**Background**

A contractor that surveys town sewers runs its own fleet and repairs it in its own depots. In silted and broken pipes its wheeled machines lose their grip. It needs a tethered, tracked inspection crawler with a zoom camera whose height can be set from the surface. It will take 100 a year.

**Goals**

- Work in round pipes of 500 to 2,000 mm bore, and straddle deposits 80 mm high and 150 mm wide.
- Put the lens on the pipe's axis in bores from 600 to 900 mm.
- Turn the view round the pipe without limit, and look back at least 30 degrees past square to the wall.
- Drive 100 m out and back within ten minutes.
- Climb 30 degrees unladen, and carry 70 kg of tools in level pipes.
- If power or commands fail, stop and stay put, on a slope too. A dead machine must still come out by its tether.
- Let depot staff renew worn track surfaces and change the camera head with hand tools.

**Constraints**

- It goes down a round 600 mm manhole opening, end first. Two people handle it, so it may weigh 40 kg at most.
- IP68, down to 10 m of water; -20 to 55 °C.
- The existing reel supplies 120 V DC, up to 5 A, through 100 m of 1.5 mm² cores, with a data pair and a 75 ohm video core. The crawler may draw 340 W.
- With the tracks off, it must take the fleet's driven wheels, three a side: 130 mm tyres, 15 mm bore, 5 mm keyway, held by an M6 screw.
- A 1 kg, 30 W lamp ring must fit round the camera head and rise with it. Its bracket will be drilled to suit.

The designer's answer:

**Where the pipe puts the machine**

In a round pipe the outer edges of the tracks touch first. With those edges 385 mm apart, the pipe's axis lies √(R² − 192.5²) above the track plane: 160 mm in a 500 mm pipe, 230 mm at 600 and 407 mm at 900. That sets the camera's range.

Tracks under the hull would be narrower. But two 49 mm tracks under a 134 mm hull leave 36 mm between them, and I must straddle 150 mm. So the tracks go outside.

The fleet's wheels fix the hull's drive: six driven stubs of 15 mm, three a side. I space them 140 mm apart, which leaves 10 mm between 130 mm tyres. If I put the track sprocket straight on the rear stub, the axle comes down to 66 mm. The hull reaches 48 mm below its axles, screw heads included, so only 18 mm would be left under it. A sprocket large enough to give 80 mm would make the track about 255 mm high, against 134 mm now. I keep the axles at 156 mm and step the drive down to a separate sprocket behind and below. Over the middle 185 mm of the width, the lowest piece is then the cross beam, at 106 mm.

**Power from the hull to the ground**

At the 40 kg limit, a 30 degree slope asks 196 N, or 98 N a track. On the sprocket's 43.2 mm pitch radius that is 4.2 N m a side, before drag. In level pipe with 70 kg aboard, drag at a fifth of the weight is 216 N. Each side gives 6.7 N m rated and 11 N m at peak, so both tracks pull 310 N rated. At 102 rpm, 17 teeth of 15.875 mm pitch give 27 m/min.

Two 135 W, 24 V gearmotors lie side by side in the hull. Mitre gears turn the drive outward to a row of nine spur gears a side, module 1.25 with 28 teeth, whose 35 mm steps land on the axles. Each mitre pinion has its own bearing, which takes most of the tooth load off the gearhead. At peak, an axle passes 11/1.5 = 7.3 N m. That is 419 N at a tooth, and 419/(9.5 × 1.25 × 0.35) = 101 MPa, easy for 42CrMo4. The flanks see 190 × 2.5 × √(2 × 419/(9.5 × 35)) = 754 MPa, near that steel's limit at 30 HRC, so their life is still to be worked out.

From the rear axle a 05B roller chain, 14 to 21 teeth, runs down in a closed, greased case. Its centres are fixed, so it has no tensioner to service, and none to take up wear. How much stretch it can bear before it rubs the case must be worked out.

For the track itself I weigh a moulded rubber belt against a duplex roller chain with separate pads. One cut ruins a belt. A pad comes off with two M3 screws, which suits a depot, so I take 10A-2 chain, 58 pitches, with 29 pads. At 5,800 pads a year a rubber mould is justified; each pad is moulded round a bar sawn from an extrusion.

Two per cent wear on 921 mm of chain is 18 mm, or 9 mm at the idler. The idler's slide therefore has 9 mm of forward travel, and 3 mm back. In reverse, the upper run pulls the idler with 2 × 155 = 310 N. The spring, 15 mm compressed at 24 N/mm, holds 360 N. At peak torque the slide gives way to its stop. A two-wheeled bogie, rocking 10 degrees each way, supports the ground run.

With 110 kg in all, each track carries 540 N. If the cross beam alone took that at the chain's middle, 115 mm outside its hull screws, it would see 62 N m. Its thinnest section, 45 × 9 mm, would stand at about 103 MPa. With all the weight on one track that nearly doubles, still below 6061's yield of about 275 MPa. The step beside that section is drawn sharp; it needs a radius and a fatigue sum. Front hangers and the transfer cases share the load.

**Raising six kilos from a flat fold**

The folded lens must lie low for small pipes and reach 407 mm for the 900. A telescopic mast needs sliding seals and cannot fold flat. One scissor stage with 320 mm arms gives 250 mm of stroke, from 192 to 442 mm at the lens.

Platform, head and lamp ring come to about 6 kg, or 59 N. Pushing the scissor's sliding foot would need 59/tan 4.3° = 780 N when folded. Instead, links push a crank on the inner arms. There the platform rises 5.3 mm for each millimetre of nut travel, so the nut needs 310 N, about 390 N with friction. On a 10 × 2 screw that asks about 0.5 N m; the drive is rated at 0.7. The screw locks itself, so the lift needs no brake.

To fold low, the carrier with motors and electronics drops between the hull's two gear cases. The hull is therefore a U in plan. The gap is 70 mm and the carrier 68 mm over its acetal rubbing plates. That 1 mm a side will collect grit and need rinsing.

**A view that turns, behind seals that hold**

Roll passes through a 12-way slip ring, so it has no end. Tilt works to 135 degrees each way, with a stop at 138. If the 1.6 kg head sits 10 mm off the roll axis, it asks 0.16 N m plus seal drag, and the drive gives 0.6. The 0.5 kg pod asks 0.05 N m plus two O-rings, against 0.5. If someone pushes 300 N on the fork's tip, the front roll bearing sees 300 × 140.5/20 = 2.1 kN; it bears 3.1 kN.

Hull, carrier and head share a fill of dry air, up to 0.83 bar, with a pressure sensor on the main board. At 10 m most of the water's pressure is balanced. If the fill is lost, the 4 mm belly plate spans 88 mm between screws: 0.75 × 0.1 × (88/4)² = 36 MPa. The carrier lid, 2.5 mm thick over 68 mm, sees 55 MPa, a fifth of 6061's yield. The price is that one leak reaches all three rooms.

The tether loses up to 12 V at 5 A, so 108 V arrives. An isolated converter, which accepts 80 to 160 V, makes 24 V. It is screwed to the belly plate, which cools it; a gap pad takes the motors' heat to the deck. One 6.5 mm lead, clipped to the lift's crank, carries power, data and video to the platform, and two 6 mm tubes carry air.

**Making it, closing it, opening it again**

At 100 a year I mill the hull, carrier, fork and frames from 6061. Castings would still need every bearing seat and seal face machined. Milling asks for pockets open to a face and rounded corners, 7 mm in the board well and 9 mm in the motor bay. Scissor arms are laser cut from 7075 and reamed. Shafts are turned from stainless 303, and gears are hobbed. Motors, bearings, chains, seals, connectors, slip ring, converter and the 10x zoom block are bought.

Axles go in first, then the motors on their plate through the belly, gear covers, belly plate, board and stern lid. A leak test follows. Then come lift, platform and head, and last the transfer drives, track frames and chains. In service the head comes off after four screws and unplugs from the slip ring. Inner arms and crank are reamed together and must be replaced as a set.

**What the brief gets**

- Pipe bores: met for fit. In a 500 mm pipe the folded machine is 261 mm high under a crown at 410 mm, with the lens 32 mm above the axis. Light in 2,000 mm pipes is to be tested.
- Deposits: met, 106 mm high and 185 mm wide.
- Lens on the axis from 600 to 900 mm: met, 192 to 442 mm.
- View: met, endless roll and 45 degrees past square, though there the fork's base covers part of the picture.
- 200 m in ten minutes: met by calculation, 7.4 minutes; tether drag is to be tested.
- 30 degree climb: the torque is there. Grip must exceed tan 30° = 0.58 on wet pipe, to be tested.
- 70 kg on the level: missed as it stands. Static strength and pull suffice by calculation, but the lift covers the deck, and there is no rack or towing eye for the tools yet. A removable rack on the track frames must carry them over the folded lift, which stays down meanwhile; the rack's strength and the machine's tipping have to be worked out.
- Stopping: missed on slopes. A relay puts resistors across the motors, but there is no holding brake, because a dead machine must roll out. I estimate a creep of 5 to 9 m/min on 30 degrees until the tether holds it. Each drive needs a brake that closes without current, holds the slope's 4.2 N m a side and slips at half as much again, 6.3 N m, so that the tether can still drag a dead machine out. Hauling up 30 degrees then takes 196 + 1.5 × 196 = 490 N before drag, and the hull must grow longer, as only 8 mm is free behind the motors. The hauling force, and the brakes' heat over 100 m, are to be tested.
- Manhole: met, 392 × 261 mm end-on, 471 mm across the diagonal.
- Mass: estimated at 30 kg, perhaps a few more, without brakes and rack; to be weighed with them.
- 10 m of water, and -20 to 55 °C: missed as it stands. The transfer cases' lip seals have grease behind them but no pressure rating, and 10 m is 0.98 bar. They must be changed for a rated type, like the axles' 1 bar seals. Depth and temperatures are then to be tested.
- Reel supply: missed as it stands. Rated load is 13 A at 24 V, or 312/0.9 = 347 W from the tether if the converter passes on 90%. Peaks ask 22 A. That is 528 W, or 5.4 A at 108 V with the converter's losses. The model limits each motor, but the sum only at the converter's 25 A. The main board must measure the current of the whole 24 V side and slow the tracks to hold it at 12.5 A. That is 300 W, or 300/0.9 = 333 W. Only 2% is spare, so the converter's real losses must set the final figure. Full peak pull then comes only at lower speed. The converter's losses and the short peaks at starting are to be tested, as are RS-485 on the data pair and the 75 ohm video output over 100 m.
- Wheels: met, six 15 mm stubs with 5 mm keyways and M6 threads, and 10 mm between tyres.
- Lamp ring: met, four M4 holes on the rising collar and 24 × 1.3 = 31 W; the lift's sum includes its 1 kg.
- Depot repairs: met, two M3 screws a pad and four M4 screws for the head.

The model below still lacks the brakes, the tool rack, the 12.5 A limit on the 24 V side, rated seals for the transfer cases and the radius in the cross beam; please don't release it for building before all five are in.

design.py (build123d, millimetres) builds the pieces and their assembly, and ends with product, the parts list, where each made piece names the folder of its shop programs. Its other words: bodies: what moves as one, the first standing still; joins: how the copies of a body hold; joints: a tree, each at 0 in the pose drawn; stops: copies that meet at the end of a range; loops: pins that close a linkage; couples: gears, screws, belts and cables; rolls: how it runs on the floor; springs: their two ends; cables: drawn only; order: each copy with the way it comes from, and how far; show: about six seconds of the product at work; along: threaded on before the wire is fixed; carries: the load of its use; yearly: how many are made in a year; spec: the ratings, loads, sizes and flows of such a product; drives: what moves each axis; tools: tool points with their payload; tolerances: datums, sizes and fits that matter, by piece. Part 1 of 5:

FILE: design.py
"""Tracked sewer inspection crawler: sealed hull, two chain track modules, scissor lift and a roll-and-tilt zoom camera."""
import math
from contextlib import contextmanager
from functools import cache

from build123d import *

# x is forward, z is up, x = 0 at the middle axle. Sizes that end in _Y are measured outward from the middle plane.

RIGHT, LEFT = -1, 1
SIDES = {RIGHT: "right", LEFT: "left"}
PITCH = {2: 0.4, 2.5: 0.45, 3: 0.5, 4: 0.7, 5: 0.8, 6: 1.0, 8: 1.25}  # ISO metric coarse
CLEAR = {2: 2.4, 2.5: 2.9, 3: 3.4, 4: 4.5, 5: 5.5, 6: 6.6, 8: 9.0}  # ISO 273 medium
CORD, GROOVE_W, GROOVE_D, GROOVE_OUT = 2, 2.6, 1.5, 2.7  # face seals: 2 mm cord squeezed by a quarter
FINE_CORDS = {1.5: (2, 1.1), 1: (1.5, 0.75)}  # width and depth of the grooves for thinner cord
RUN = 0.05  # play of a running fit, taken off the shaft
SLIP_HOLE = {3: 3.02, 4: 4.02, 8: 8.05}  # a bought pin stands tight in one piece; the piece that comes off it has these holes

# Hull, about the middle axle
AXLE_Z, AXLE_STEP = 156, 140
AXLES = (-AXLE_STEP, 0, AXLE_STEP)
HULL_H, NOSE_X, NOSE_CUT, CASE_END = 34, 171, (20, 17), -172
GAP_Y, CASE_FLOOR_Y, HULL_Y = 35, 46, 58
DECK, BOW_X, CASE_R = 23, 42, 20.5
BAY, BAY_Y, BAY_ROOF, BAY_R = (-164, 22), 37, 19.5, 9  # motor bay
STERN_X, STERN_TOP = -258, 15
WELL, WELL_Y, WELL_FLOOR, WELL_R, CABLE_WAY = (-249, -182), 48, -25, 7, 18  # board well
LID_T = 4
COVER_SCREWS = [(x, k * 28.5) for x in (-105, -35, 35, 105) for k in (1, -1)] + [(j * 165.5, k * 14) for j in (1, -1) for k in (1, -1)]
POST_SCREWS = [(67, 28.5), (67, -28.5)]
BELLY_SCREWS = [(x, k * 44) for x in (-150, -98, -41, 5) for k in (1, -1)] + [(x, k * 15) for x in (-171, 29) for k in (1, -1)]
STERN_SCREWS, STERN_END_SCREWS = [(x, k * 54) for x in (-251, -218, -185) for k in (1, -1)], [(x, k * 14) for x in (WELL[0] - 6.3, WELL[1] + 6.3) for k in (1, -1)]
BOARD_X, BOARD_SIZE, BOARD_T, SPACER_H = sum(WELL) / 2, (65, 94), 1.6, 3
BOARD_HOLES = [(j * 27.5, k * 42) for j in (1, -1) for k in (1, -1)]
MAIN_PLUGS = {"supply": (24.8, 0), "brake": (-26, 12), "line": (-22, 21), "rear camera": (-22, 33), "rear lamp": (-22, -33), "lift lead": (-21, -21),
              "right motor": (20, -16), "left motor": (20, 16), "right encoder": (28.5, -28), "left encoder": (28.5, 28), "right stop": (4.1, -14), "left stop": (4.1, 14)}
TERMINAL_Y, TERMINAL_POST = 5.1, (17.3, 0)  # the two supply terminals, and the post that takes the screwdriver's push
REAR_EYES = [(27, -4), (-27, -4)]  # rear camera and lamp
ELBOW_AT, VALVE_AT, DECK_AIR, DECK_AIR_H, DECK_NOSE = (-240, -22), (-200, 20), [(8, -18.5), (8, 18.5)], 7, 16
CONVERTER_X, CONVERTER = -128, (58, 61, 12.7)  # the half-brick outline
CONVERTER_PINS, POWER_PIN_Y, SIGNAL_PIN_Y, PIN_H = 48.3 / 2, 17.78, 7.62, 5  # input row aft, output row forward
SUMP, SUMP_DEPTH, SUMP_WALL, SUMP_R = (62, 65), 7, 3.5, 6.5  # it lies in a sump of the belly plate, so that its pins and their leads pass under the motors
CONVERTER_SCREWS = [(j * CONVERTER_PINS, k * 50.8 / 2) for j in (1, -1) for k in (1, -1)]
RESISTOR_X = {"Brake resistor": -70, "Stop resistor": -42}
RESISTOR, RESISTOR_FOOT, RESISTOR_SCREWS, RESISTOR_POLES = (25, 38, 12), 4, [(0, 15), (0, -15)], 6.3  # the SOT-227 outline
COVER_T, BAND_T, BAND_H, BULGE_R = 4, 9, 14, 25
COVER_Y = HULL_Y + BAND_T

# Drive inside the hull
MODULE, TEETH, GEAR_W, BACKLASH = 1.25, 28, 9.5, 0.1
GEAR_STEP, GEAR_Y = MODULE * TEETH, 47.5
TRAIN = [k * GEAR_STEP for k in range(-4, 5)]
IDLERS = [x for x in TRAIN if x not in AXLES]
IDLER_BUSH_L, IDLER_FLOAT, IDLER_PIN_SEATS = 12, 0.6, (7.5, 5.5)  # the case's floor is spot-faced by the bush's end float; the pin has 1 mm between hull and cover
IDLER_PIN_ZONE = 0.03  # position tolerance of the pins' holes: the cover slips over all six at once
AXLE_D, AXLE_IN_Y, AXLE_END_Y = 15, 39, 84  # without tracks, the stubs take wheels
KEY_W, KEY_SEAT, KEYWAY = 5, 4.5, 9.8  # DIN 6885
KEYWAY_W = KEY_W + 0.06  # hubs slide over their keys: D10
GEAR_KEY, WHEEL_KEY = (GEAR_Y + GEAR_W, GEAR_Y + GEAR_W - 10), (AXLE_END_Y - 10, AXLE_END_Y)  # form AB: the round end, the square end; 70 MPa at peak torque
CARRIER_D, CARRIER_T, SPIGOT_D, CARRIER_PCD = 49, 6, 34, 40
MOTOR_Y, MOTOR_D, MOTOR_L, MOTOR_PCD = 18.2, 36, 125, 28
MOTOR_PLATE, MOTOR_PLATE_H, PLATE_LUG = (-31, -23), 18, (8, 15)
MOTOR_SCREW_SINK, PINION_PLATE_T, PINION_PLATE_H = 2, 5, 17.5  # each bevel pinion runs in a 6802 bearing of its own, which takes its tooth load off the gearhead
PINION_DOWELS, PINION_SCREWS = [(k * 31, -12.5) for k in (1, -1)], [(8.5, 13.5), (-8.5, 13.5), (0, -12.5)]
DECK_SCREWS = [(sum(MOTOR_PLATE) / 2, y) for y in (-30, 0, 30)]
BEVEL_MODULE, BEVEL_TEETH, BEVEL_FRONT, BEVEL_BACK = 1.5, 20, 10, AXLE_IN_Y - MOTOR_Y
PINION_BACK, PINION_JOURNAL = -MOTOR_PLATE[1], 15.01  # k6 in the bearing
BEVEL_BORE, BEVEL_FLAT, GAP_PAD = 10, 4, (-140, -90)
CAP_D, CAP_Y = 49, (73.5, 90)

# Transfer chain ISO 606 05B-1; its centres stand 0.1 closer than the taut chain's
TRANSFER_P, TRANSFER_ROLLER, TRANSFER_TEETH, TRANSFER_PITCHES, TRANSFER_Y = 8, 5, (14, 21), 58, 116
SPANS = TRANSFER_PITCHES - sum(TRANSFER_TEETH) / 2
CASE_L = TRANSFER_P / 4 * (SPANS + math.sqrt(SPANS**2 - 2 * ((TRANSFER_TEETH[1] - TRANSFER_TEETH[0]) / math.pi) ** 2)) - 0.1

# Track chain ISO 606 10A-2, 58 pitches, and its pads
CHAIN_P, ROLLER_D, STRAND, TOOTH_W, CHAIN_Y = 15.875, 10.16, 18.11, 8.7, 168
TOOTH_RELIEF = 2  # ISO 606: each side of a tooth falls back by 0.13 pitches, on a radius of one pitch
SPROCKET_TEETH, SPROCKET_TIP, WHEEL_TEETH, WHEEL_TIP, RUN_PITCHES = 17, 47.5, 8, 22.3, 20
PAD_L, PAD_W, PAD_LIP, PAD_TOP = 30.5, 49, 9.5, 24  # heights from the chain's pins
BAR_L, BAR, BAR_BORE, PAD_SCREW = 26.5, (11, 18), 3.2, 12
SPROCKET_R = CHAIN_P / 2 / math.sin(math.pi / SPROCKET_TEETH)
DRIVE_Z = PAD_TOP + CHAIN_P / 2 / math.tan(math.pi / SPROCKET_TEETH)
DRIVE = (AXLES[0] - math.sqrt(CASE_L**2 - (AXLE_Z - DRIVE_Z) ** 2), DRIVE_Z)
IDLE = (DRIVE[0] + (RUN_PITCHES + 0.5) * CHAIN_P, PAD_TOP + SPROCKET_R)
ROW_Y = CHAIN_Y - (STRAND + TOOTH_W) / 2  # inner face of the inner row of teeth
ROWS_W, HUB_D, HUB_Y, RECESS_D, RECESS_Y = STRAND + TOOTH_W, 68, 192, 54, 187
RECESS_BLEND, SPANNER_R = 3, 14

# Track module
FRAME_Y, FRAME_T, FRAME_REAR_T, FRAME_Z = 132, 8, 10, (27, 128.5)
FACE_Y = FRAME_Y + FRAME_T
SEAM, WINDOW = [(-236, FRAME_Z[0]), (-152, FRAME_Z[1])], (-24, -6, 66, 98)
CASE_Y, CASE_DEPTH, CASE_BACK, CASE_RADII, ROOM_RADII = (102, 122), 11, 3.5, (29, 47), (23, 32)
RING_PCD, RING_T, SLEEVE_D, SHAFT_TEETH_ON, EAR_R = 45, 7, 54, 8, 4.5
RING_PILOT, WASHER_T, WASHER_SPIGOT, WASHER_GLAND = 2, 5.5, (11, 4), (8.3, 2)  # the bearing stands out of the cover and centres the ring; the hub centres the washer
WASHER_Y = FRAME_Y + RING_PILOT
BEAM_X, BEAM_H, BEAM_SCREWS, BEAM_SCREW_Y, BEAM_SINK = (-92, -47), 16, (-80, -59), 52.5, 3.5  # cross beam
BEAM_TOP = AXLE_Z - HULL_H
STRAP_Y, STRAP_T, STRAP_TOP = 68, 8, 198
HANGER_T, HANGER_X, HANGER_SCREWS = 8, 61, [(-25, 112), (25, 112), (62, 112)]
HOOK_T, POST_FOOT = 4, 6
BOGIE = (DRIVE[0] + 10 * CHAIN_P, 77)
BOGIE_ARM, BOGIE_DROP = 3 * CHAIN_P, BOGIE[1] - PAD_TOP - CHAIN_P / 2 / math.tan(math.pi / WHEEL_TEETH)
BOGIE_W, LEG_W, BOGIE_UNDER, BOGIE_ROCK = 16, 27, 6, 10
LEG_GAP, LEGS = 20.5, (-27, 24.5)  # from the chain's middle plane; the inner leg is the thicker, for its thread
STOP_D, STOP_X, STOP_RIB = 8, 22, 18
STOP_DROP = (BOGIE_UNDER + STOP_D / 2 + STOP_X * math.sin(math.radians(BOGIE_ROCK))) / math.cos(math.radians(BOGIE_ROCK))
SLIDE_T, SLIDE_TRAVEL, SLIDE_GUIDES = 12, (-3, 9), (-30, 19)  # it takes up 2 % of chain wear
SLIDE_H, SLIDE_PLATE, SLIDE_BAND, LUG_T = 33, 5, 13, 7  # only the band along its middle reaches toward the chain
GUIDE_D, GUIDE_L, COAT_ROOM = 12, FRAME_T + 0.3, 0.2  # room for the powder coat
SPRING_X, SPRING_Y, SPRING_Z, SPRING_ROOM = (-40, -2), 133, 44, 23  # the spring lies in a window of the frame, inboard of the chain
SPRING_D, SPRING_WIRE, SPRING_FREE, SPRING_COILS = 20, 3, 53, 7  # 24 N/mm, 360 N as fitted; rated torque in reverse asks 310 N
ROD_D, ROD_L, ROD_SEAT, ROD_FREE = 10, 60, 8, 13  # the lug is off the guide rod when it is this far forward
SEAT_X, SEAT_W, SEAT_NECK, SEAT_TRAVEL = SPRING_X[0] - 2, 20, 12, 9  # the spring's seat is set by a jack screw behind the frame
SEAT_TAIL, SEAT_FOOT_T, SEAT_SCREWS, JACK_X, JACK_HEAD, JACK_PIN_D, JACK_PIN_SEAT = -112, 11, (-90, -74), -124, 3.5, 8, 5
JACK_PIN = JACK_X - JACK_HEAD - JACK_PIN_D / 2

# Scissor lift. The platform's sizes are (forward, up) from its rear pivot.
PIVOT, ARM_L, ARM_T, LIFT_NOW, LIFT_LOW, LIFT_STROKE, LIFT_SPARE = (-172, 200), 320, 4, 246, 24, 250, 3
INNER_Y, OUTER_Y, RAIL_Y, RAIL_T, RAIL_TOP, RAIL_FOOT = 35, 40, 45, 4, 211, 3
OUTER_W, INNER_W, ARM_WINDOWS, PIN_D, BUSH_D, BUSH_BORE = 17, 24, ((17, 56), (64, 104)), 8, 10, 8.1
RAIL_SCREWS, RAIL_SCREW_Y, NOSE_SCREW = (-146, -70, 20, 125), 53.5, 15
CRANK_PIN, CRANK_BAR, CRANK_SCREWS, CRANK_DOWELS = (71, -29), (8, 50), (25, 37), (13, 45)
LINK_L, LINK_W, LINK_T, LINK_Y, LINK_PIN_D, LEAD_CLIP_Y = 118, 13, 3, 8.8, 6, 16
GUIDE, GUIDE_Y, GUIDE_IN_Y, GUIDE_H, GUIDE_SLOT = (81, 196), 17, 12.2, (-20, 24), -11
SCREW_H, LEAD, NUT_D, NUT_L, NUT_LOCK_X = 8, 2, 14, 20, 7  # Tr10x2 lead screw
BLOCK_L, BLOCK_Y, TRUNNION_D, GUIDE_PIN_X, GUIDE_ROOF = 22, LINK_Y - 0.3, 8, -3, GUIDE_H[1] - 4  # the links push the nut on the screw's axis
WING, WING_FROM, TOP = (10.5, 30), 146, 37
PLATE_SCREWS = [(u, w) for u in (151, 340) for w in (15, 24)]
BOX, BOX_Y, BOX_STEP, BOX_LOW = (196, 347), 33, (221, -28), -65
ROOM, ROOM_Y, ROOM_FLOOR, ROOM_R = (225, 339), 29, -61, 8.5  # sealed room of the carrier
LEDGE, LEDGE_Y, LEDGE_H, HEAD_BOARD = (232, 320), 35, 21, (86, 69)
HEAD_HOLES = [(j * 37, k * 31.5) for j in (1, -1) for k in (1, -1)]
HEAD_PLUGS = {"lift lead": (-22, -21), "limits": (-22, 21), "lift motor": (31, 0), "roll motor": (6, 21), "slip ring": (8, -21), "roll index": (24, 21), "lamp ring": (26, -24)}  # on the underside
TOP_SCREWS = [(u, k * 41.4) for u in (172, 212, 268, 324) for k in (1, -1)]
FLAP_AT, KNUCKLE, FLAP_OPEN, TONGUE_Y = (147.5, 33.5), 3.3, 4.5, 30
LIMIT_H, SWITCH_SCREWS, SWITCH_GLAND_AT = 6.5, [(-7, -7), (7, -7)], (27, 0)  # reed switches on the guide
LEAD_D, LEAD_AT, LEAD_PLUG_L, AIR_AT = 6.5, (-25, 2), 34, [(-25, -14), (25, -14)]
RUB_SCREWS, RUB_Y, RUB_T = [(342, -37), (342, -55)], 31, 3

# Camera head. The fork's sizes run forward from its rear face; its z is the tilt axis.
EYE, COLLAR, COLLAR_Y, COLLAR_H, COLLAR_CUT = -32, (347, 378), 46, (-78, 36), 21
COLLAR_SCREWS, COLLAR_DOWELS, FOOT_SCREWS = [(33, 19.5), (-33, 19.5)], [(-20, -58), (20, -58)], [(-9, -73), (9, -73)]
BRACKET, BRACKET_Y, BRACKET_SCREW, BRACKET_DOWELS = (335, 361), 20, (343, 0), [(343, -16), (343, 16)]
RING_HOLES, RING_SOCKET_AT = [(k * y, w) for y, w in ((39, 0), (24, 14)) for k in (1, -1)], (0, 21)  # four M4 and an M8 socket for the lamp ring
NOTCH_Y, NOTCH_FROM, NOTCH_DEPTH = 18, 11, 15  # room for fingers round that socket's cap or plug
SLIP_SEAT, PLUG_D, PLUG_FLAT, SOCKET, SOCKET_D, ROLL_FLAT = 4.5, 9, 3.8, (-0.5, 11.5), 13, 9.2  # the head plugs onto the slip ring
INDEX_AT, INDEX_R, BREATHER_AT = (0, EYE - 15.5), 13, (-14, EYE + 8)  # the roll's Hall switch and its magnet; the air way to the head
ROLL_NOW, FORK_FROM = 30, 379
ROLL_BEARINGS, ROLL_SEAT_D, ROLL_SEAL_AT = (10, 30), 37, 39.5  # from the collar's rear face; 300 N at the fork's tip put 2.1 kN on the front one, which bears 3.1
ROLL_JOURNAL = 19.99  # g6: the slow, lightly loaded shaft slides into both bearings, and out again for a new lip seal
ROLL_LIP_D, GEAR_ROOM, ROLL_GEAR_AT = 33, 8, 2.5  # both lie in one bore, against a lip behind them
SNOUT_D, SNOUT_END, FLANGE_D, FLANGE_T = 44, 46, 46, 4  # the collar's snout carries that bearing and the lip seal into the fork
FLANGE_AT = SNOUT_END + 0.5
FLANGE_SEAT = COLLAR[0] + FLANGE_AT + FLANGE_T - FORK_FROM
FINE_MODULE, PINION_TEETH, WHEEL_GEAR_TEETH, FINE_W = 1, 18, 34, 5  # roll and tilt gears
PINION_STEP = FINE_MODULE * (PINION_TEETH + WHEEL_GEAR_TEETH) / 2
ROLL_PINION = (12, EYE + math.sqrt(PINION_STEP**2 - 12**2))
FORK_L, FORK_BASE, FORK_W, FORK_H, CHEEK_IN, CHEEK_W, CHEEK_TOP, BEVEL = 123, 45, 42, 32, 23.5, 30, 41, 30
POD_AT, POD_R, POD_H, POD_FACE, FACE_W, FACET, FACET_FROM = 91, 45, 23, 31, 22.5, 27, (29.5, 24)
POD_RINGS, POD_SPLIT, FACE_SCREWS = (-11, 0, 11), 14, [(j * 32, k * 17) for j in (1, -1) for k in (1, -1)]
TILT_STOP, STOP_PIN_R, STOP_PIN_D = 138, 14.5, 3  # a pin in an arc groove ends the tilt 3 degrees past its working range, and gives its zero
TILT_IDLER_AT = POD_AT - FINE_MODULE * WHEEL_GEAR_TEETH
TILT_MOTOR_AT, MOTOR_WELL_D = TILT_IDLER_AT - PINION_STEP, 20
POD_PLUGS = [(TILT_IDLER_AT - 9, k * 3) for k in (1, -1)]  # under the cover of the wire cheek
CHEEK_SCREWS = [(v, k * 26.3) for v in (9, 75, 103) for k in (1, -1)]
SMALL_MOTOR_FACE, LAMP_D, LAMP_L, LAMP_Z, LAMP_ALONG = 21.5, 12, 4, 8.5, 7.8
WINDOW_SIZE, WINDOW_T, WINDOW_R, LIP_W, LIP_T = (40, 37), 2, 4.5, 1, 1.2  # the window goes in from behind, against a lip
WINDOW_GLAND, LIGHT_RIM = 1.15, 1  # a 1.5 mm O-ring round its ground edge is squeezed 23 % by the milled wall, whatever lies behind it
GASKET_T, GASKET_SQUEEZE, WINDOW_FRAME_T, LIGHT_HOLE = 1.5, 0.3, 1.5, 32.5
WINDOW_AT = POD_FACE - LIP_T - WINDOW_T
LIGHT_SEAT = WINDOW_AT - WINDOW_FRAME_T - GASKET_T + GASKET_SQUEEZE - BOARD_T
ZOOM_SIZE, ZOOM_L, ZOOM_BACK, ZOOM_PLUG, TRUNNION_THREAD = (41.5, 32), 58, -32, (-9, -5), 5  # a small 10x block
LIGHT_PADS, LAMP_EYE, RETURN_EYE = ((-18, 1.3), (-18, -1.3)), 18, (17.3, 5.6)  # solder eyes
GUARD_D, GUARD_WIRE, GUARD_PITCH, GUARD_TURNS, PLUG_L = 19, 2.5, 8, 9, 47


def polar(r, angle, at=(0, 0)):
    return (at[0] + r * math.cos(math.radians(angle)), at[1] + r * math.sin(math.radians(angle)))


def heading(a, b):
    return math.degrees(math.atan2(b[1] - a[1], b[0] - a[0]))


def scissor(height):
    """At this height between the pivots: the arms' angle, the sliders' distance, the crank pin and the nut's trunnions on the platform."""
    angle = math.degrees(math.asin(height / ARM_L))
    crank = polar(math.hypot(*CRANK_PIN), heading((0, 0), CRANK_PIN) - angle)
    return angle, math.sqrt(ARM_L**2 - height**2), crank, crank[0] + math.sqrt(LINK_L**2 - (SCREW_H - crank[1]) ** 2)


ARM_ANGLE, SLIDER, CRANK_NOW, NUT_NOW = scissor(LIFT_NOW)
LINK_ANGLE = heading(CRANK_NOW, (NUT_NOW, SCREW_H))
FOLDED, RAISED = scissor(LIFT_LOW), scissor(LIFT_LOW + LIFT_STROKE + LIFT_SPARE)  # at the nut's stops
LIMITS = (RAISED[3] - 2.5, FOLDED[3] + 2.5)
FLAP_EDGE = (KNUCKLE + 0.2, TOP - FLAP_AT[1])  # from the hinge to the edge of the lid that the open flap leans on
FLAP_STOP = 90 - heading((0, 0), FLAP_EDGE) + math.degrees(math.acos(KNUCKLE / math.hypot(*FLAP_EDGE)))
LEAD_CLIP = CRANK_BAR[1] + LEAD_D / 2 + 1.1
REAR_AXLE = (AXLES[0], AXLE_Z)
CASE_ANGLE = heading(DRIVE, REAR_AXLE)
CASE_BOLTS = [polar(39, a) for a in (80, 180, 280)]  # in the transfer case's frame: x from the drive shaft to the axle
CASE_EARS = [(CASE_L + 5, k * 30.5) for k in (1, -1)]
CASE_SCREWS = CASE_EARS + [(x, k * y) for x, y in ((111, 30.8), (55, 35)) for k in (1, -1)]
CASE_DOWELS, CASE_PORTS = [(25, k * 39) for k in (1, -1)], [polar(28, k * (90 + CASE_ANGLE)) for k in (1, -1)]  # the upper port takes grease, the lower drains
NOSE_SLOPE = math.degrees(math.atan2(NOSE_CUT[1], NOSE_CUT[0]))
NOSE_TAB = polar(NOSE_SCREW, -NOSE_SLOPE, (NOSE_X - NOSE_CUT[0], HULL_H))

# ---------------------------------------------------------------- features
CUT = Mode.SUBTRACT


def facing(origin, normal, x=None):
    """A place whose z is the normal."""
    return Location(Plane(origin, x_dir=x or ((0, 1, 0) if abs(Vector(normal).normalized().X) > 0.99 else (1, 0, 0) if abs(normal[0]) < 1e-9 else None), z_dir=normal))


def side(s, x, y, z, turn=0):
    """A place on side s, y from the middle, whose z points outward; turn is anticlockwise as seen from the right."""
    return facing((x, s * y, z), (0, s, 0)) * Rot(0, 0, -s * turn)


def outline(*corners):
    """A sketch through corners (x, y) or (x, y, radius)."""
    with BuildSketch() as sketch:
        with BuildLine():
            Polyline(*[c[:2] for c in corners], close=True)
        make_face()
        for x, y, r in (c for c in corners if len(c) == 3):
            fillet(sketch.vertices().sort_by_distance((x, y, 0))[0], r)
    return sketch.sketch


def oblong(x0, x1, y0, y1, r=0):
    return outline(*[(x, y, r) if r else (x, y) for x, y in ((x0, y0), (x1, y0), (x1, y1), (x0, y1))])


def wrap(*circles):
    """The outline of a band drawn tight round circles (x, y, radius), given anticlockwise."""
    ends = [heading(a, b) - math.degrees(math.acos((a[2] - b[2]) / math.dist(a[:2], b[:2]))) for a, b in zip(circles, circles[1:] + circles[:1])]
    with BuildSketch() as sketch:
        with BuildLine():
            for k, (a, b) in enumerate(zip(circles, circles[1:] + circles[:1])):
                CenterArc(a[:2], a[2], ends[k - 1], (ends[k] - ends[k - 1]) % 360)
                Line(polar(a[2], ends[k], a), polar(b[2], ends[k], b))
        make_face()
    return sketch.sketch


def slot(x0, x1, y, width):
    return wrap((x0, y, width / 2), (x1, y, width / 2))


def pad(sketch, z0, z1, on=Location(), mode=Mode.ADD):
    extrude(on * Pos(0, 0, z0) * sketch, z1 - z0, dir=Plane(on).z_dir, mode=mode)


def pocket(sketch, z0, z1, on=Location()):
    pad(sketch, z0, z1, on, CUT)


def block(x0, x1, y0, y1, z0, z1, mode=Mode.ADD):
    with Locations(((x0 + x1) / 2, (y0 + y1) / 2, (z0 + z1) / 2)):
        Box(abs(x1 - x0), abs(y1 - y0), abs(z1 - z0), mode=mode)


def rod(d, z0, z1, mode=Mode.ADD):
    with Locations((0, 0, (z0 + z1) / 2)):
        Cylinder(d / 2, abs(z1 - z0), mode=mode)


def holes(places, d, depth, counterbore=None, countersink=None):
    """Holes that go in along -z of each place."""
    with Locations(*places):
        rod(d, 0, -depth, CUT)
        if counterbore:
            rod(counterbore[0], 0, -counterbore[1], CUT)
        if countersink:
            Cone(0, countersink / 2, countersink / 2, align=(Align.CENTER, Align.CENTER, Align.MAX), mode=CUT)


def tapped(places, d, depth):
    """Blind threads, drilled three pitches deeper."""
    holes(places, round(d - PITCH[d], 2), depth + 3 * PITCH[d], counterbore=(d, depth))


def sunk(places, d, depth):
    """Clearance holes for ISO 10642 heads."""
    holes(places, CLEAR[d], depth, countersink=2.24 * d)


def lead_in(places, d):
    """The chamfer on the mouth of a seat."""
    with Locations(*places):
        Cone(d / 2 - 0.1, d / 2 + 0.5, 0.6, align=(Align.CENTER, Align.CENTER, Align.MAX), mode=CUT)


def seats(places, d, depth, through=None):
    """H7 seats with a lead-in; `through` is the diameter and depth of the hole behind the shoulder."""
    holes(places, *(through or (d, depth)), counterbore=through and (d, depth))
    lead_in(places, d)


def hexagon(across, z0, z1, mode=Mode.ADD):
    pad(outline(*[polar(across / math.sqrt(3), a) for a in range(0, 360, 60)]), z0, z1, mode=mode)


def on_top(points, z):
    return [Pos(x, y, z) for x, y in points]


def beneath(points, z):
    return [facing((x, y, z), (0, 0, -1)) for x, y in points]


def turned(*profile, mode=Mode.ADD):
    """A body of revolution about z through (diameter, z); a third number is the radius of an arc that ends there."""
    with BuildSketch(Plane.XZ) as section:
        with BuildLine():
            for a, b in zip(profile, profile[1:] + profile[:1]):
                RadiusArc((a[0] / 2, a[1]), (b[0] / 2, b[1]), -b[2]) if len(b) == 3 else Line((a[0] / 2, a[1]), (b[0] / 2, b[1]))
        make_face()
    revolve(section.sketch, Axis.Z, mode=mode)


def groove(path, z, on=Location(), width=GROOVE_W, depth=GROOVE_D):
    """The groove of a face seal whose middle line is path(0)."""
    pocket(path(width / 2) - path(-width / 2), z - depth, z, on)


def key_seat(ends, square=True):
    """A keyway, P9, on the +x side of a shaft along z; it runs on past a key's square end."""
    way = math.copysign(KEY_W / 2, ends[1] - ends[0])
    pocket(slot(*sorted((ends[0] + way, ends[1] - way * (not square))), 0, KEY_W - 0.02), KEY_SEAT, AXLE_D, facing((0, 0, 0), (1, 0, 0), (0, 0, 1)))


def arcs(points):
    """A sketch of arcs: every second point is an arc's middle."""
    with BuildSketch() as sketch:
        with BuildLine():
            for k in range(0, len(points), 2):
                ThreePointArc(points[k], points[k + 1], points[(k + 2) % len(points)])
        make_face()
    return sketch.sketch


def involute(module, teeth, backlash=BACKLASH):
    """A 20 degree spur gear with a tooth on +x."""
    pitch, pressure = module * teeth / 2, math.radians(20)
    base, tip, root = pitch * math.cos(pressure), pitch + module, pitch - 1.25 * module

    def half(r):
        a = math.acos(min(base / r, 1))
        return math.degrees((math.pi * module - 2 * backlash) / 4 / pitch + math.tan(pressure) - pressure - math.tan(a) + a)

    foot = root + 0.3 * module
    flank = [(foot, half(foot)), (pitch - 0.1 * module, half(pitch - 0.1 * module)), (tip, half(tip))]
    tooth = [(r, -a) for r, a in flank] + [(tip, 0)] + flank[::-1] + [(root, 180 / teeth)]
    return arcs([polar(r, a + k * 360 / teeth) for k in range(teeth) for r, a in tooth])


def sprocket(pitch, roller, teeth, tip):
    """A roller chain sprocket with a roller's seat on +x."""
    r, step, seat = pitch / 2 / math.sin(math.pi / teeth), 360 / teeth, roller / 2 + 0.07
    here, next_seat, flank = (r, 0), polar(r, step), pitch - seat
    start = heading(next_seat, here)
    end = step + 180 + math.degrees(math.acos((r * r + flank * flank - tip * tip) / (2 * r * flank)))
    end = start + (end - start + 180) % 360 - 180
    up = [polar(flank, a, next_seat) for a in (start, (start + end) / 2, end)]
    up = [(math.hypot(*p), heading((0, 0), p)) for p in up]
    tooth = up + [(tip, step / 2)] + [(d, step - a) for d, a in up[::-1]] + [(r - seat, step)]
    return arcs([polar(d, a + k * step) for k in range(teeth) for d, a in tooth])


def d_shape(d, flat):
    """A round with one flat on +x."""
    with BuildSketch() as sketch:
        Circle(d / 2)
        with Locations((flat + d, 0)):
            Rectangle(2 * d, 2 * d, mode=CUT)
    return sketch.sketch


def other_hand(right):
    with BuildPart() as part:
        add(mirror(right, Plane.XZ, mode=Mode.PRIVATE))
    return part.part


# The middle lines of the face seals, grown by `more`
def case_seal(more=0):
    return slot(AXLES[0], AXLES[2], 0, 2 * (CASE_R + GROOVE_OUT + more))


def round_room(x, y, r, more):
    return oblong(x[0] - more, x[1] + more, -y - more, y + more, r + more)


def belly_seal(more=0):
    return round_room(BAY, BAY_Y, BAY_R, GROOVE_OUT + more)


def stern_seal(more=0):
    return round_room(WELL, WELL_Y, WELL_R, GROOVE_OUT + more)


def carrier_seal(more=0):
    return round_room(ROOM, LEDGE_Y, 4, GROOVE_OUT + more)


def collar_room(more=0):
    return wrap((0, EYE, 19.5 + more), (*ROLL_PINION, 11.5 + more))


def collar_seal(more=0):
    return collar_room(GROOVE_OUT + more)


def cheek_room(more=0):
    return wrap((TILT_MOTOR_AT, 0, MOTOR_WELL_D / 2 + 2 + more), (TILT_IDLER_AT, 0, 19.3 + more), (POD_AT, 0, 19.3 + more), (TILT_IDLER_AT, 0, 19.3 + more))


def cheek_seal(more=0):
    return cheek_room(GROOVE_OUT + more)


def transfer_seal(more=0):
    return case_shape(ROOM_RADII, 1.8 + more)


def ring_seal(more=0):
    with BuildSketch() as sketch:
        Circle(18.25 + more)
    return sketch.sketch


def flange_seal(more=0):
    with BuildSketch() as sketch:
        Circle(7.25 + more)
    return sketch.sketch


def face_seal(more=0):
    return round_room((-28.6, 28.6), 21.15, 8, more)


# ---------------------------------------------------------------- hull
ACROSS = side(RIGHT, 0, 0, 0)  # sketches in the side view: x forward, y up
AHEAD = facing((0, 0, 0), (1, 0, 0))  # sketches in the front view: x to the left, y up


def case_outline():
    x, z = NOSE_X - NOSE_CUT[0], HULL_H - NOSE_CUT[1]
    return outline((CASE_END, -HULL_H), (x, -HULL_H, 8), (NOSE_X, -z, 3), (NOSE_X, z, 3), (x, HULL_H, 8), (CASE_END, HULL_H))


def nose_screw(y, lift=0):
    normal = polar(1, 90 - NOSE_SLOPE)
    return facing((NOSE_TAB[0] + lift * normal[0], y, NOSE_TAB[1] + lift * normal[1]), (normal[0], 0, normal[1]), (0, 1, 0))


@cache
def make_hull():
    """One block, a U in plan: a gear case on each side, the motor bay between them and the board well astern."""
    with BuildPart() as part:
        pad(case_outline(), -HULL_Y, HULL_Y, ACROSS)
        pad(outline((STERN_X, -HULL_Y, 5), (CASE_END, -HULL_Y), (CASE_END, HULL_Y), (STERN_X, HULL_Y, 5)), -HULL_H, STERN_TOP)
        pocket(oblong(BOW_X, NOSE_X + 20, -GAP_Y, GAP_Y, 9), -HULL_H, HULL_H)
        block(CASE_END, NOSE_X, -GAP_Y, GAP_Y, DECK, HULL_H, CUT)
        pocket(round_room(BAY, BAY_Y, BAY_R, 0), -HULL_H, BAY_ROOF)
        pad(oblong(MOTOR_PLATE[1], MOTOR_PLATE[1] + PLATE_LUG[0], -PLATE_LUG[1], PLATE_LUG[1], 2), MOTOR_PLATE_H, BAY_ROOF)  # locates the motor plate, and so the bevel pinions
        groove(belly_seal, -HULL_H + GROOVE_D)
        pocket(round_room(WELL, WELL_Y, WELL_R, 0), WELL_FLOOR, STERN_TOP)
        groove(stern_seal, STERN_TOP)
        for s in SIDES:
            pocket(slot(AXLES[0], AXLES[2], 0, 2 * CASE_R), CASE_FLOOR_Y, HULL_Y, side(s, 0, 0, 0))
            groove(case_seal, HULL_Y, side(s, 0, 0, 0))

        def flanks(points, y):
            return [side(s, x, y, z) for s in SIDES for x, z in points]

        seats(flanks([(x, 0) for x in AXLES], CASE_FLOOR_Y), 28, CASE_FLOOR_Y - AXLE_IN_Y, (22, 7.5))  # 6902 seats
        holes(flanks([(0, 0)], CASE_FLOOR_Y), 22, CASE_FLOOR_Y - BAY_Y)
        holes(flanks([(x, 0) for x in IDLERS if x < BAY[1]], CASE_FLOOR_Y), 8, CASE_FLOOR_Y - BAY_Y)
        holes(flanks([(x, 0) for x in IDLERS if x > BAY[1]], CASE_FLOOR_Y), 8, IDLER_PIN_SEATS[0])
        holes(flanks([(x, 0) for x in IDLERS], CASE_FLOOR_Y), 14, IDLER_FLOAT)
        holes(on_top(DECK_SCREWS, DECK), CLEAR[4], DECK - BAY_ROOF)
        tapped(flanks(COVER_SCREWS, HULL_Y), 4, 9.5)
        tapped(flanks(POST_SCREWS, HULL_Y), 5, 12.5)
        tapped(beneath(BELLY_SCREWS, -HULL_H), 3, 7)
        tapped(beneath([(x, s * BEAM_SCREW_Y) for x in BEAM_SCREWS for s in SIDES], -HULL_H), 4, 9)
        tapped(on_top(STERN_SCREWS, STERN_TOP), 3, 7)
        tapped(on_top(STERN_END_SCREWS, STERN_TOP), 2.5, 7)
        tapped(on_top([(BOARD_X + x, y) for x, y in BOARD_HOLES], WELL_FLOOR), 3, 5)
        tapped(on_top([(x, s * RAIL_SCREW_Y) for x in RAIL_SCREWS for s in SIDES], HULL_H) + [nose_screw(s * RAIL_SCREW_Y) for s in SIDES], 3, 8)
        holes(on_top(DECK_AIR, DECK), 5, DECK - BAY_ROOF)  # M5 air ports
        holes([facing((STERN_X, 0, 0), (-1, 0, 0))], CABLE_WAY, BAY[0] - STERN_X, counterbore=(20, WELL[0] - STERN_X))  # M20x1 socket, and the cable way to the motors
        holes([facing((STERN_X, y, z), (-1, 0, 0)) for y, z in REAR_EYES], 12, 13)  # M12x1
    return part.part


@cache
def make_gear_cover():
    """Closes a gear case; the raised band carries the seal carriers and the idler pins."""
    with BuildSketch() as band:
        add(oblong(AXLES[0], AXLES[2], -BAND_H, BAND_H))
        with Locations(*[(x, 0) for x in AXLES]):
            Circle(BULGE_R)
        add(oblong(POST_SCREWS[0][0] - 10, POST_SCREWS[0][0] + 10, -HULL_H, HULL_H))
        fillet([v for v in band.vertices() if abs(abs(v.Y) - BAND_H) < 0.01], 5.5)
    with BuildPart() as part:
        pad(case_outline(), 0, COVER_T)
        pad(band.sketch, COVER_T, BAND_T)
        seats(on_top([(x, 0) for x in AXLES], BAND_T), SPIGOT_D, BAND_T)
        tapped(on_top([polar(CARRIER_PCD / 2, a, (x, 0)) for x in AXLES for a in (0, 120, 240)], BAND_T), 3, 5)
        holes(on_top(COVER_SCREWS, COVER_T), CLEAR[4], COVER_T)
        holes(on_top(POST_SCREWS, BAND_T), CLEAR[5], BAND_T)
        holes(beneath([(x, 0) for x in IDLERS], 0), SLIP_HOLE[8], IDLER_PIN_SEATS[1])
    return part.part


@cache
def make_belly_plate():
    """Closes the motor bay, and cools the converter and the resistors."""
    ends = (CONVERTER_X - SUMP[0] / 2, CONVERTER_X + SUMP[0] / 2)
    with BuildPart() as part:
        pad(round_room(BAY, BAY_Y, 0, 11.5), -LID_T, 0)
        pad(round_room(ends, SUMP[1] / 2, SUMP_R, SUMP_WALL), -SUMP_DEPTH - LID_T, -LID_T)
        pocket(round_room(ends, SUMP[1] / 2, SUMP_R, 0), -SUMP_DEPTH, 0)
        sunk(beneath(BELLY_SCREWS, -LID_T), 3, LID_T)
        holes(on_top([(CONVERTER_X + x, y) for x, y in CONVERTER_SCREWS], -SUMP_DEPTH), CLEAR[3], LID_T)
        holes(on_top([(at + x, y) for at in RESISTOR_X.values() for x, y in RESISTOR_SCREWS], 0), CLEAR[3], LID_T)
    return part.part


@cache
def make_stern_lid():
    with BuildPart() as part:
        pad(oblong(STERN_X, CASE_END - 0.5, -HULL_Y, HULL_Y, 5), 0, LID_T)
        sunk(on_top(STERN_SCREWS, LID_T), 3, LID_T)
        holes(on_top(STERN_END_SCREWS, LID_T), CLEAR[2.5], LID_T)
        holes(on_top([ELBOW_AT], LID_T), 12.3, LID_T)
        holes(on_top([VALVE_AT], LID_T), 8.3, LID_T)
    return part.part


@cache
def make_motor_plate():
    """Hangs under the deck, and comes out through the belly with both motors."""
    t = MOTOR_PLATE[1] - MOTOR_PLATE[0]
    with BuildPart() as part:
        pad(oblong(-BAY_Y + RUN, BAY_Y - RUN, -MOTOR_PLATE_H, BAY_ROOF, 1), 0, t)
        seats(beneath([(s * MOTOR_Y, 0) for s in SIDES], 0), 22, 2.5, (20, t))
        holes(on_top([polar(MOTOR_PCD / 2, a, (s * MOTOR_Y, 0)) for s in SIDES for a in range(0, 360, 90)], t), CLEAR[3], t, counterbore=(6, MOTOR_SCREW_SINK))
        holes(on_top(PINION_DOWELS, t), 4, t)
        holes(on_top(PINION_SCREWS, t), 3, t)  # M3
        tapped([facing((y, BAY_ROOF, t / 2), (0, 1, 0)) for _, y in DECK_SCREWS], 4, 9)
    return part.part


@cache
def make_pinion_plate():
    """Dowelled to the motor plate, it holds the bearings of both bevel pinions."""
    t = PINION_PLATE_T
    with BuildPart() as part:
        pad(oblong(0.5 - BAY_Y, BAY_Y - 0.5, -PINION_PLATE_H, PINION_PLATE_H, 2), 0, t)
        seats(on_top([(s * MOTOR_Y, 0) for s in SIDES], t), 24, t)
        holes(on_top(PINION_DOWELS, t), SLIP_HOLE[4], t)
        holes(on_top(PINION_SCREWS, t), CLEAR[3], t)
    return part.part


@cache
def make_seal_carrier():
    """Holds an axle's outer 6902 bearing and its 15x26x6 lip seal; the groove in its rim seals a hub sleeve."""
    d = SPIGOT_D - RUN
    with BuildPart() as part:
        turned((28.6, -BAND_T), (d - 1, -BAND_T), (d, -BAND_T + 1), (d, -5), (31.6, -5), (31.6, -3), (d, -3), (d, 0), (CARRIER_D, 0), (CARRIER_D, 1.5), (46.7, 1.5), (46.7, 3.5), (CARRIER_D, 3.5),
               (CARRIER_D, CARRIER_T - 0.3), (CARRIER_D - 0.6, CARRIER_T), (26.6, CARRIER_T), (26, CARRIER_T - 0.5), (26, 0), (23, 0), (23, -2), (28, -2), (28, -BAND_T + 0.3))
        sunk(on_top([polar(CARRIER_PCD / 2, a) for a in (0, 120, 240)], CARRIER_T), 3, CARRIER_T)
    return part.part


def axle(inner_end):
    """z is the distance from the hull's middle plane."""
    d, stub = AXLE_D, AXLE_D - 0.02
    turned(*inner_end, (d - 1, AXLE_IN_Y), (d, AXLE_IN_Y + 0.5), (d, CASE_FLOOR_Y), (18, CASE_FLOOR_Y), (18, GEAR_Y), (d, GEAR_Y), (d, CAP_Y[0]), (stub, CAP_Y[0]), (stub, AXLE_END_Y - 0.5), (stub - 1, AXLE_END_Y), (0, AXLE_END_Y))
    key_seat(GEAR_KEY)
    key_seat(WHEEL_KEY)
    tapped([Pos(0, 0, AXLE_END_Y)], 6, 14)


@cache
def make_axle():
    with BuildPart() as part:
        axle([(0, AXLE_IN_Y)])
    return part.part


@cache
def make_middle_axle():
    """Its inner end takes the bevel wheel on a flat, behind an E-clip."""
    d, front = BEVEL_BORE - 0.02, MOTOR_Y + BEVEL_FRONT
    with BuildPart() as part:
        axle([(0, front - 3), (d - 0.6, front - 3), (d, front - 2.7), (d, front - 1), (7, front - 1), (7, front), (d, front), (d, AXLE_IN_Y)])
        block(BEVEL_FLAT, d, -d, d, front - 3, AXLE_IN_Y, CUT)
    return part.part


@cache
def make_axle_gear():
    with BuildPart() as part:
        pad(involute(MODULE, TEETH), 0, GEAR_W)
        holes([Pos(0, 0, GEAR_W)], AXLE_D, GEAR_W)
        block(0, KEYWAY, -KEYWAY_W / 2, KEYWAY_W / 2, 0, GEAR_W, CUT)
    return part.part


@cache
def make_idler_gear():
    with BuildPart() as part:
        pad(involute(MODULE, TEETH), 0, GEAR_W)
        holes([Pos(0, 0, GEAR_W)], 10, GEAR_W)
    return part.part


@cache
def make_axle_cap():
    """Covers an axle end that carries no wheel."""
    h, bore = CAP_Y[1] - CAP_Y[0], AXLE_END_Y - CAP_Y[0]
    with BuildPart() as part:
        turned((AXLE_D + 1, 0), (CAP_D - 1, 0), (CAP_D, 0.5), (CAP_D, 6), (15, h, 27), (11.5, h), (11.5, h - 1.5), (CLEAR[6], h - 1.5), (CLEAR[6], bore), (AXLE_D, bore), (AXLE_D, 0.5))
    return part.part


@cache
def make_bend_guard():
    """The coil that keeps the tether from kinking behind its plug."""
    with BuildPart() as part:
        with BuildLine():
            coil = Helix(GUARD_PITCH, GUARD_PITCH * GUARD_TURNS, GUARD_D / 2)
        with BuildSketch(Plane(coil @ 0, z_dir=coil % 0)):
            Circle(GUARD_WIRE / 2)
        sweep(is_frenet=True)
    return part.part


@cache
def make_main_board():
    with BuildPart() as part:
        pad(oblong(-BOARD_SIZE[0] / 2, BOARD_SIZE[0] / 2, -BOARD_SIZE[1] / 2, BOARD_SIZE[1] / 2, WELL_R - 1), 0, BOARD_T)
        holes(on_top(BOARD_HOLES + [(MAIN_PLUGS["supply"][0], k * TERMINAL_Y) for k in (1, -1)], BOARD_T), 3.2, BOARD_T)
    return part.part


# ---------------------------------------------------------------- track modules
@cache
def make_cross_beam():
    """Ties both track frames to the hull's underside."""
    with BuildPart() as part:
        block(*BEAM_X, -FRAME_Y, FRAME_Y, -BEAM_H, 0)
        block(*BEAM_X, -BAY_Y - 12, BAY_Y + 12, -LID_T - 3, 0, CUT)  # clears the belly plate and its screws
        holes(beneath([(x, s * y) for x in BEAM_SCREWS for s in SIDES for y in (BEAM_SCREW_Y, STRAP_Y + STRAP_T / 2)], -BEAM_H), CLEAR[4], BEAM_H, counterbore=(8, 4))
        tapped([side(s, x, FRAME_Y, -BEAM_H / 2) for x in BEAM_SCREWS for s in SIDES], 6, 14)
    return part.part


@cache
def make_strap():
    """Stands on the cross beam and guards the hull's flank."""
    half = (BEAM_X[1] - BEAM_X[0]) / 2
    with BuildPart() as part:
        pad(outline((-half, 0), (half, 0), (half, STRAP_TOP - BEAM_TOP, 2), (-half, STRAP_TOP - BEAM_TOP, 2)), 0, STRAP_T)
        tapped([facing((x - sum(BEAM_X) / 2, 0, STRAP_T / 2), (0, -1, 0)) for x in BEAM_SCREWS], 4, 10)
    return part.part


def on_case(point):
    """A point of the transfer case, in the side view."""
    return polar(math.hypot(*point), heading((0, 0), point) + CASE_ANGLE, DRIVE)


@cache
def make_right_frame():
    """The track frame in the side view, z outward. It is thicker behind the slanted step, where it holds the drive shaft's 6002 bearing."""
    low, high = FRAME_Z
    edge = outline((DRIVE[0] - 44, low, 38), (IDLE[0] + 40, low, 38), (IDLE[0] + 40, 100, 20), (IDLE[0] + 20, high, 10), (DRIVE[0] + 30, high, 30), (DRIVE[0] - 44, 108, 38))
    with BuildPart() as part:
        pad(edge, 0, FRAME_REAR_T)
        pocket(outline(*SEAM, (IDLE[0] + 50, high), (IDLE[0] + 50, low)), FRAME_T, FRAME_REAR_T)
        pocket(oblong(*WINDOW, 3.5), 0, FRAME_T)
        pocket(oblong(SEAT_X - SEAT_NECK - SEAT_TRAVEL - 3, SPRING_X[1] + LUG_T + ROD_FREE + 3, SPRING_Z - SPRING_ROOM / 2, SPRING_Z + SPRING_ROOM / 2, 3.5), 0, FRAME_T)  # for seat, spring and lug
        for x in SLIDE_GUIDES:
            pocket(slot(IDLE[0] + x + SLIDE_TRAVEL[0] + COAT_ROOM, IDLE[0] + x + SLIDE_TRAVEL[1] - COAT_ROOM, IDLE[1], GUIDE_D + 2 * COAT_ROOM), 0, FRAME_T)
        seats(beneath([DRIVE], 0), 32, 9, (27, FRAME_REAR_T))
        holes(on_top([on_case(p) for p in CASE_BOLTS], FRAME_REAR_T), 4, FRAME_REAR_T)  # M4
        holes(beneath([on_case(p) for p in CASE_DOWELS], 0), SLIP_HOLE[4], 7.5)  # the dowels bring this bearing in line with the one in the case
        holes(on_top(HANGER_SCREWS, FRAME_T), 5, FRAME_T)  # M5
        holes(on_top([(x, BEAM_TOP - BEAM_H / 2) for x in BEAM_SCREWS], FRAME_T), CLEAR[6], FRAME_T, counterbore=(12, BEAM_SINK))
        seats(on_top([BOGIE], FRAME_T), 16, FRAME_T)
        holes(on_top([(BOGIE[0] + k * STOP_X, BOGIE[1] - STOP_DROP) for k in (1, -1)], FRAME_T), STOP_D, FRAME_T)
        holes(on_top([(x, SPRING_Z) for x in SEAT_SCREWS], FRAME_T), 5, FRAME_T)  # M5
        holes(beneath([(JACK_PIN, SPRING_Z)], 0), JACK_PIN_D, JACK_PIN_SEAT)
    return part.part


def make_left_frame():
    return other_hand(make_right_frame())


def case_shape(radii, more=0):
    return wrap((0, 0, radii[1] + more), (CASE_L, 0, radii[0] + more))


def eared_case():
    with BuildSketch() as sketch:
        add(case_shape(CASE_RADII))
        with Locations(*CASE_EARS):
            Circle(EAR_R)
        fillet([v for v in sketch.vertices() if min(abs(math.dist((v.X, v.Y), ear) - EAR_R) for ear in CASE_EARS) < 0.01 and abs(v.Y) < CASE_EARS[0][1] - 0.1], 4.5)
    return sketch.sketch

@cache
def make_transfer_case():
    """Holds the chain from the rear axle to the drive shaft, sealed in grease. x runs from the shaft to the axle."""
    t = CASE_Y[1] - CASE_Y[0]
    with BuildPart() as part:
        pad(eared_case(), 0, t)
        pocket(case_shape(ROOM_RADII), t - CASE_DEPTH, t)
        pocket(wrap((48, 0, 27), (CASE_L - 45, 0, 23)), CASE_BACK, t)  # holds the grease
        groove(transfer_seal, t, Location(), *FINE_CORDS[1.5])
        seats([Pos(0, 0, t - CASE_DEPTH)], 28, 7, (22, 7.5))  # 6902 seat
        seats(beneath([(CASE_L, 0)], 0), 38, t - CASE_DEPTH)
        holes(on_top(CASE_BOLTS, t), CLEAR[4], t)
        holes(on_top(CASE_DOWELS, t), 4, 7.5)
        holes(beneath(CASE_PORTS, 0), 6, t - CASE_DEPTH)  # M6
        tapped(on_top(CASE_SCREWS, t), 3, 8)
    return part.part


RING_SCREWS, SHAFT_SEAL_DEPTH = [polar(RING_PCD / 2, a) for a in (90, 210, 330)], 5.5


def ring_screws(s):
    """The bearing ring's screws in the transfer cover's frame."""
    return [polar(RING_PCD / 2, -s * (heading((0, 0), p) - CASE_ANGLE), (CASE_L, 0)) for p in RING_SCREWS]


@cache
def make_right_transfer_cover():
    t = FRAME_Y - CASE_Y[1]
    with BuildPart() as part:
        pad(eared_case(), 0, t)
        groove(ring_seal, t, Pos(CASE_L, 0), *FINE_CORDS[1.5])
        pocket(outline((46, -31, 4.5), (131, -21, 4.5), (131, 21, 4.5), (46, 31, 4.5)), t - 1.5, t)
        seats([Pos(CASE_L, 0, t)], 32, 9 - RING_PILOT, (27, t))  # 6002 seat
        seats([Pos(0, 0, t)], 30, SHAFT_SEAL_DEPTH, (24, t))  # lip seal
        holes(on_top(CASE_DOWELS, t), SLIP_HOLE[4], t)
        holes(on_top(CASE_BOLTS, t), CLEAR[4], t)
        holes(on_top(CASE_SCREWS, t), CLEAR[3], t, counterbore=(6, 3.2))
        tapped(on_top(ring_screws(RIGHT), t), 3, 6.5)
    return part.part


def make_left_transfer_cover():
    return other_hand(make_right_transfer_cover())


@cache
def make_bearing_ring():
    """Sits on the outer bearing, keeps it in, and holds the lip seal in front of it."""
    pilot = RING_PILOT + 0.1
    with BuildPart() as part:
        turned((30, pilot), (32, pilot), (32, 0.3), (32.6, 0), (SLEEVE_D, 0), (SLEEVE_D, RING_T - 0.5), (SLEEVE_D - 1, RING_T), (31, RING_T), (30, RING_T - 0.5))
        holes(on_top(RING_SCREWS, RING_T), CLEAR[3], RING_T)
    return part.part


@cache
def make_hub_sleeve():
    """Carries the transfer case on the rear axle's seal carrier."""
    end = CASE_Y[0] - COVER_Y
    with BuildPart() as part:
        turned((CARRIER_D + 1, 0), (SLEEVE_D, 0), (SLEEVE_D, end), (38 - RUN, end), (38 - RUN, end + 2), (35.6, end + 2), (35.6, end + 4), (38 - RUN, end + 4), (38 - RUN, end + 5.5), (37, end + 6),
               (31, end + 6), (31, end - 4), (46, end - 4), (46, CARRIER_T + 0.5), (CARRIER_D + RUN, CARRIER_T + 0.5), (CARRIER_D + RUN, 0.5))
    return part.part


TRANSFER_SEAT_Y = CASE_Y[1] - CASE_DEPTH
TRANSFER_KEY = (TRANSFER_SEAT_Y, CASE_Y[1] + 1)  # as long as the large sprocket's hub: 77 MPa at peak torque


@cache
def make_hub_extension():
    """Goes on the rear axle in place of a wheel; its slot takes the wheel key."""
    end, (pilot, depth) = WASHER_Y - 0.3, WASHER_SPIGOT
    with BuildPart() as part:
        turned((AXLE_D + 1, CAP_Y[0]), (25, CAP_Y[0]), (26, CAP_Y[0] + 0.5), (26, TRANSFER_SEAT_Y), (AXLE_D, TRANSFER_SEAT_Y), (AXLE_D, end - 0.5), (AXLE_D - 1, end), (pilot + 0.6, end), (pilot, end - 0.3),
               (pilot, end - depth), (CLEAR[6], end - depth), (CLEAR[6], AXLE_END_Y), (AXLE_D, AXLE_END_Y), (AXLE_D, CAP_Y[0] + 0.5))
        pocket(slot(CAP_Y[0] - 5, WHEEL_KEY[1], 0, KEY_W + 0.02), 6, 15, facing((0, 0, 0), (1, 0, 0), (0, 0, 1)))
        key_seat(TRANSFER_KEY[::-1])
    return part.part


@cache
def make_end_washer():
    """Clamps a bearing's inner ring under a countersunk M6 screw. The lip seal runs on it, and an O-ring in its spigot seals the screw's plain shank."""
    h, d, end, (gland, width) = WASHER_T, WASHER_SPIGOT[0] - 0.02, -WASHER_SPIGOT[1], WASHER_GLAND
    with BuildPart() as part:
        turned((CLEAR[6], end + width), (gland, end + width), (gland, end + 0.3), (gland + 0.4, end), (d - 0.6, end), (d, end + 0.3), (d, 0),
               (18, 0), (19, 0.8), (19, h - 0.3), (18.4, h), (13.44, h), (CLEAR[6], h - 3.42))
    return part.part


DISH, TRACK_KEY, DISC_SCREWS = 12, (167, 185), [polar(4.2, a) for a in (90, 270)]


@cache
def make_drive_shaft():
    start, end, seat = TRANSFER_SEAT_Y - 7, RECESS_Y - 0.3, AXLE_D - 0.02
    with BuildPart() as part:
        turned((0, start), (AXLE_D - 1, start), (AXLE_D, start + 0.5), (AXLE_D, CASE_Y[1] + 1), (19, CASE_Y[1] + 1), (19, FRAME_Y - 1), (18, FRAME_Y), (AXLE_D, FRAME_Y), (AXLE_D, FRAME_Y + 10), (seat, FRAME_Y + 10), (seat, end - 0.5), (seat - 1, end), (0, end))
        key_seat(TRANSFER_KEY)
        key_seat(TRACK_KEY, square=False)
        tapped(on_top(DISC_SCREWS, end), 3, 8)
    return part.part


def tooth_rows(teeth, tip, z):
    """Two rows, turned with their side relief and then toothed."""
    heel = 2 * (tip - math.sqrt(TOOTH_RELIEF * (2 * CHAIN_P - TOOTH_RELIEF)))
    with BuildPart(mode=Mode.PRIVATE) as row:
        turned((0, 0), (heel, 0), (2 * tip, TOOTH_RELIEF, CHAIN_P), (2 * tip, TOOTH_W - TOOTH_RELIEF), (heel, TOOTH_W, CHAIN_P), (0, TOOTH_W))
        pocket(oblong(-tip - 2, tip + 2, -tip - 2, tip + 2) - sprocket(CHAIN_P, ROLLER_D, teeth, tip + 0.2), 0, TOOTH_W)
    add([Pos(0, 0, z + k * STRAND) * row.part for k in (0, 1)])


def sprocket_body():
    """Duplex, 17 teeth; z = 0 is the inner face of the teeth."""
    hub = HUB_Y - ROW_Y
    turned((0, 0), (HUB_D, 0), (HUB_D, hub - 1), (HUB_D - 2, hub), (0, hub))
    tooth_rows(SPROCKET_TEETH, SPROCKET_TIP, 0)


@cache
def make_drive_sprocket():
    """Keyed to the drive shaft, and dished on its inner side."""
    hub, floor = HUB_Y - ROW_Y, RECESS_Y - ROW_Y
    with BuildPart() as part:
        sprocket_body()
        turned((0, 0), (57, 0), (56, 0.5), (56, DISH), (AXLE_D + 1, DISH), (AXLE_D, DISH + 0.5), (AXLE_D, floor), (RECESS_D - 2 * RECESS_BLEND, floor), (RECESS_D, floor + RECESS_BLEND, RECESS_BLEND),
               (RECESS_D, hub - 0.5), (RECESS_D + 1, hub), (0, hub), mode=CUT)
        block(0, KEYWAY, -KEYWAY_W / 2, KEYWAY_W / 2, 0, floor, CUT)
    return part.part


@cache
def make_idler_sprocket():
    """Runs on two 6002 bearings, one on each side of a lip."""
    hub, floor = HUB_Y - ROW_Y, ROWS_W + 0.5
    with BuildPart() as part:
        sprocket_body()
        turned((0, 0), (33, 0), (32, 0.5), (32, 9), (27, 9), (27, floor - 9), (32, floor - 9), (32, floor - 0.5), (33, floor), (RECESS_D, floor), (RECESS_D, hub - 0.5), (RECESS_D + 1, hub), (0, hub), mode=CUT)
        holes(beneath([polar(25, a) for a in range(0, 360, 45)], 0), 12, 22)  # lightening holes
    return part.part


def spacer(bore, d, length):
    with BuildPart() as part:
        turned((bore, 0), (d, 0), (d, length), (bore, length))
    return part.part


@cache
def make_shaft_spacer():
    return spacer(15.1, 20, ROW_Y + DISH - FRAME_Y - 9)


@cache
def make_bearing_spacer():
    return spacer(15.1, 19, ROWS_W + 0.5 - 18)


@cache
def make_end_disc():
    with BuildPart() as part:
        turned((0, 0), (21, 0), (21, 2.5), (20, 3), (0, 3))
        holes(on_top(DISC_SCREWS, 3), CLEAR[3], 3)
    return part.part


@cache
def make_hub_disc():
    """Stands still on the idler's stub and keeps the grit from its bearings."""
    d = RECESS_D - 2.5
    with BuildPart() as part:
        turned((CLEAR[6], 0), (19, 0), (19, 1), (d, 1), (d, 4.5), (d - 1, 5), (20, 5), (20, 8.5), (19, 9), (11, 9), (11, 3.5), (CLEAR[6], 3.5))
        holes([Pos(-SPANNER_R, 0, 5)], 3, 2)  # a pin spanner holds it while its screw is tightened
    return part.part


@cache
def make_idler_stub():
    """z = 0 is the slide's outer face; the M10x1 end goes into the slide."""
    seat = ROW_Y - FACE_Y - SLIDE_T
    end = seat + ROWS_W + 0.3
    with BuildPart() as part:
        turned((0, -11.7), (8.6, -11.7), (10, -11), (10, -1.7), (8.5, -1.7), (8.5, 0), (19, 0), (19, seat), (AXLE_D, seat), (AXLE_D, end - 0.5), (AXLE_D - 1, end), (0, end))
        tapped([Pos(0, 0, end)], 6, 15)
        for k in (1, -1):
            block(k * 8.5, k * 11, -10, 10, 0, seat, CUT)  # flats for a 17 mm spanner
    return part.part
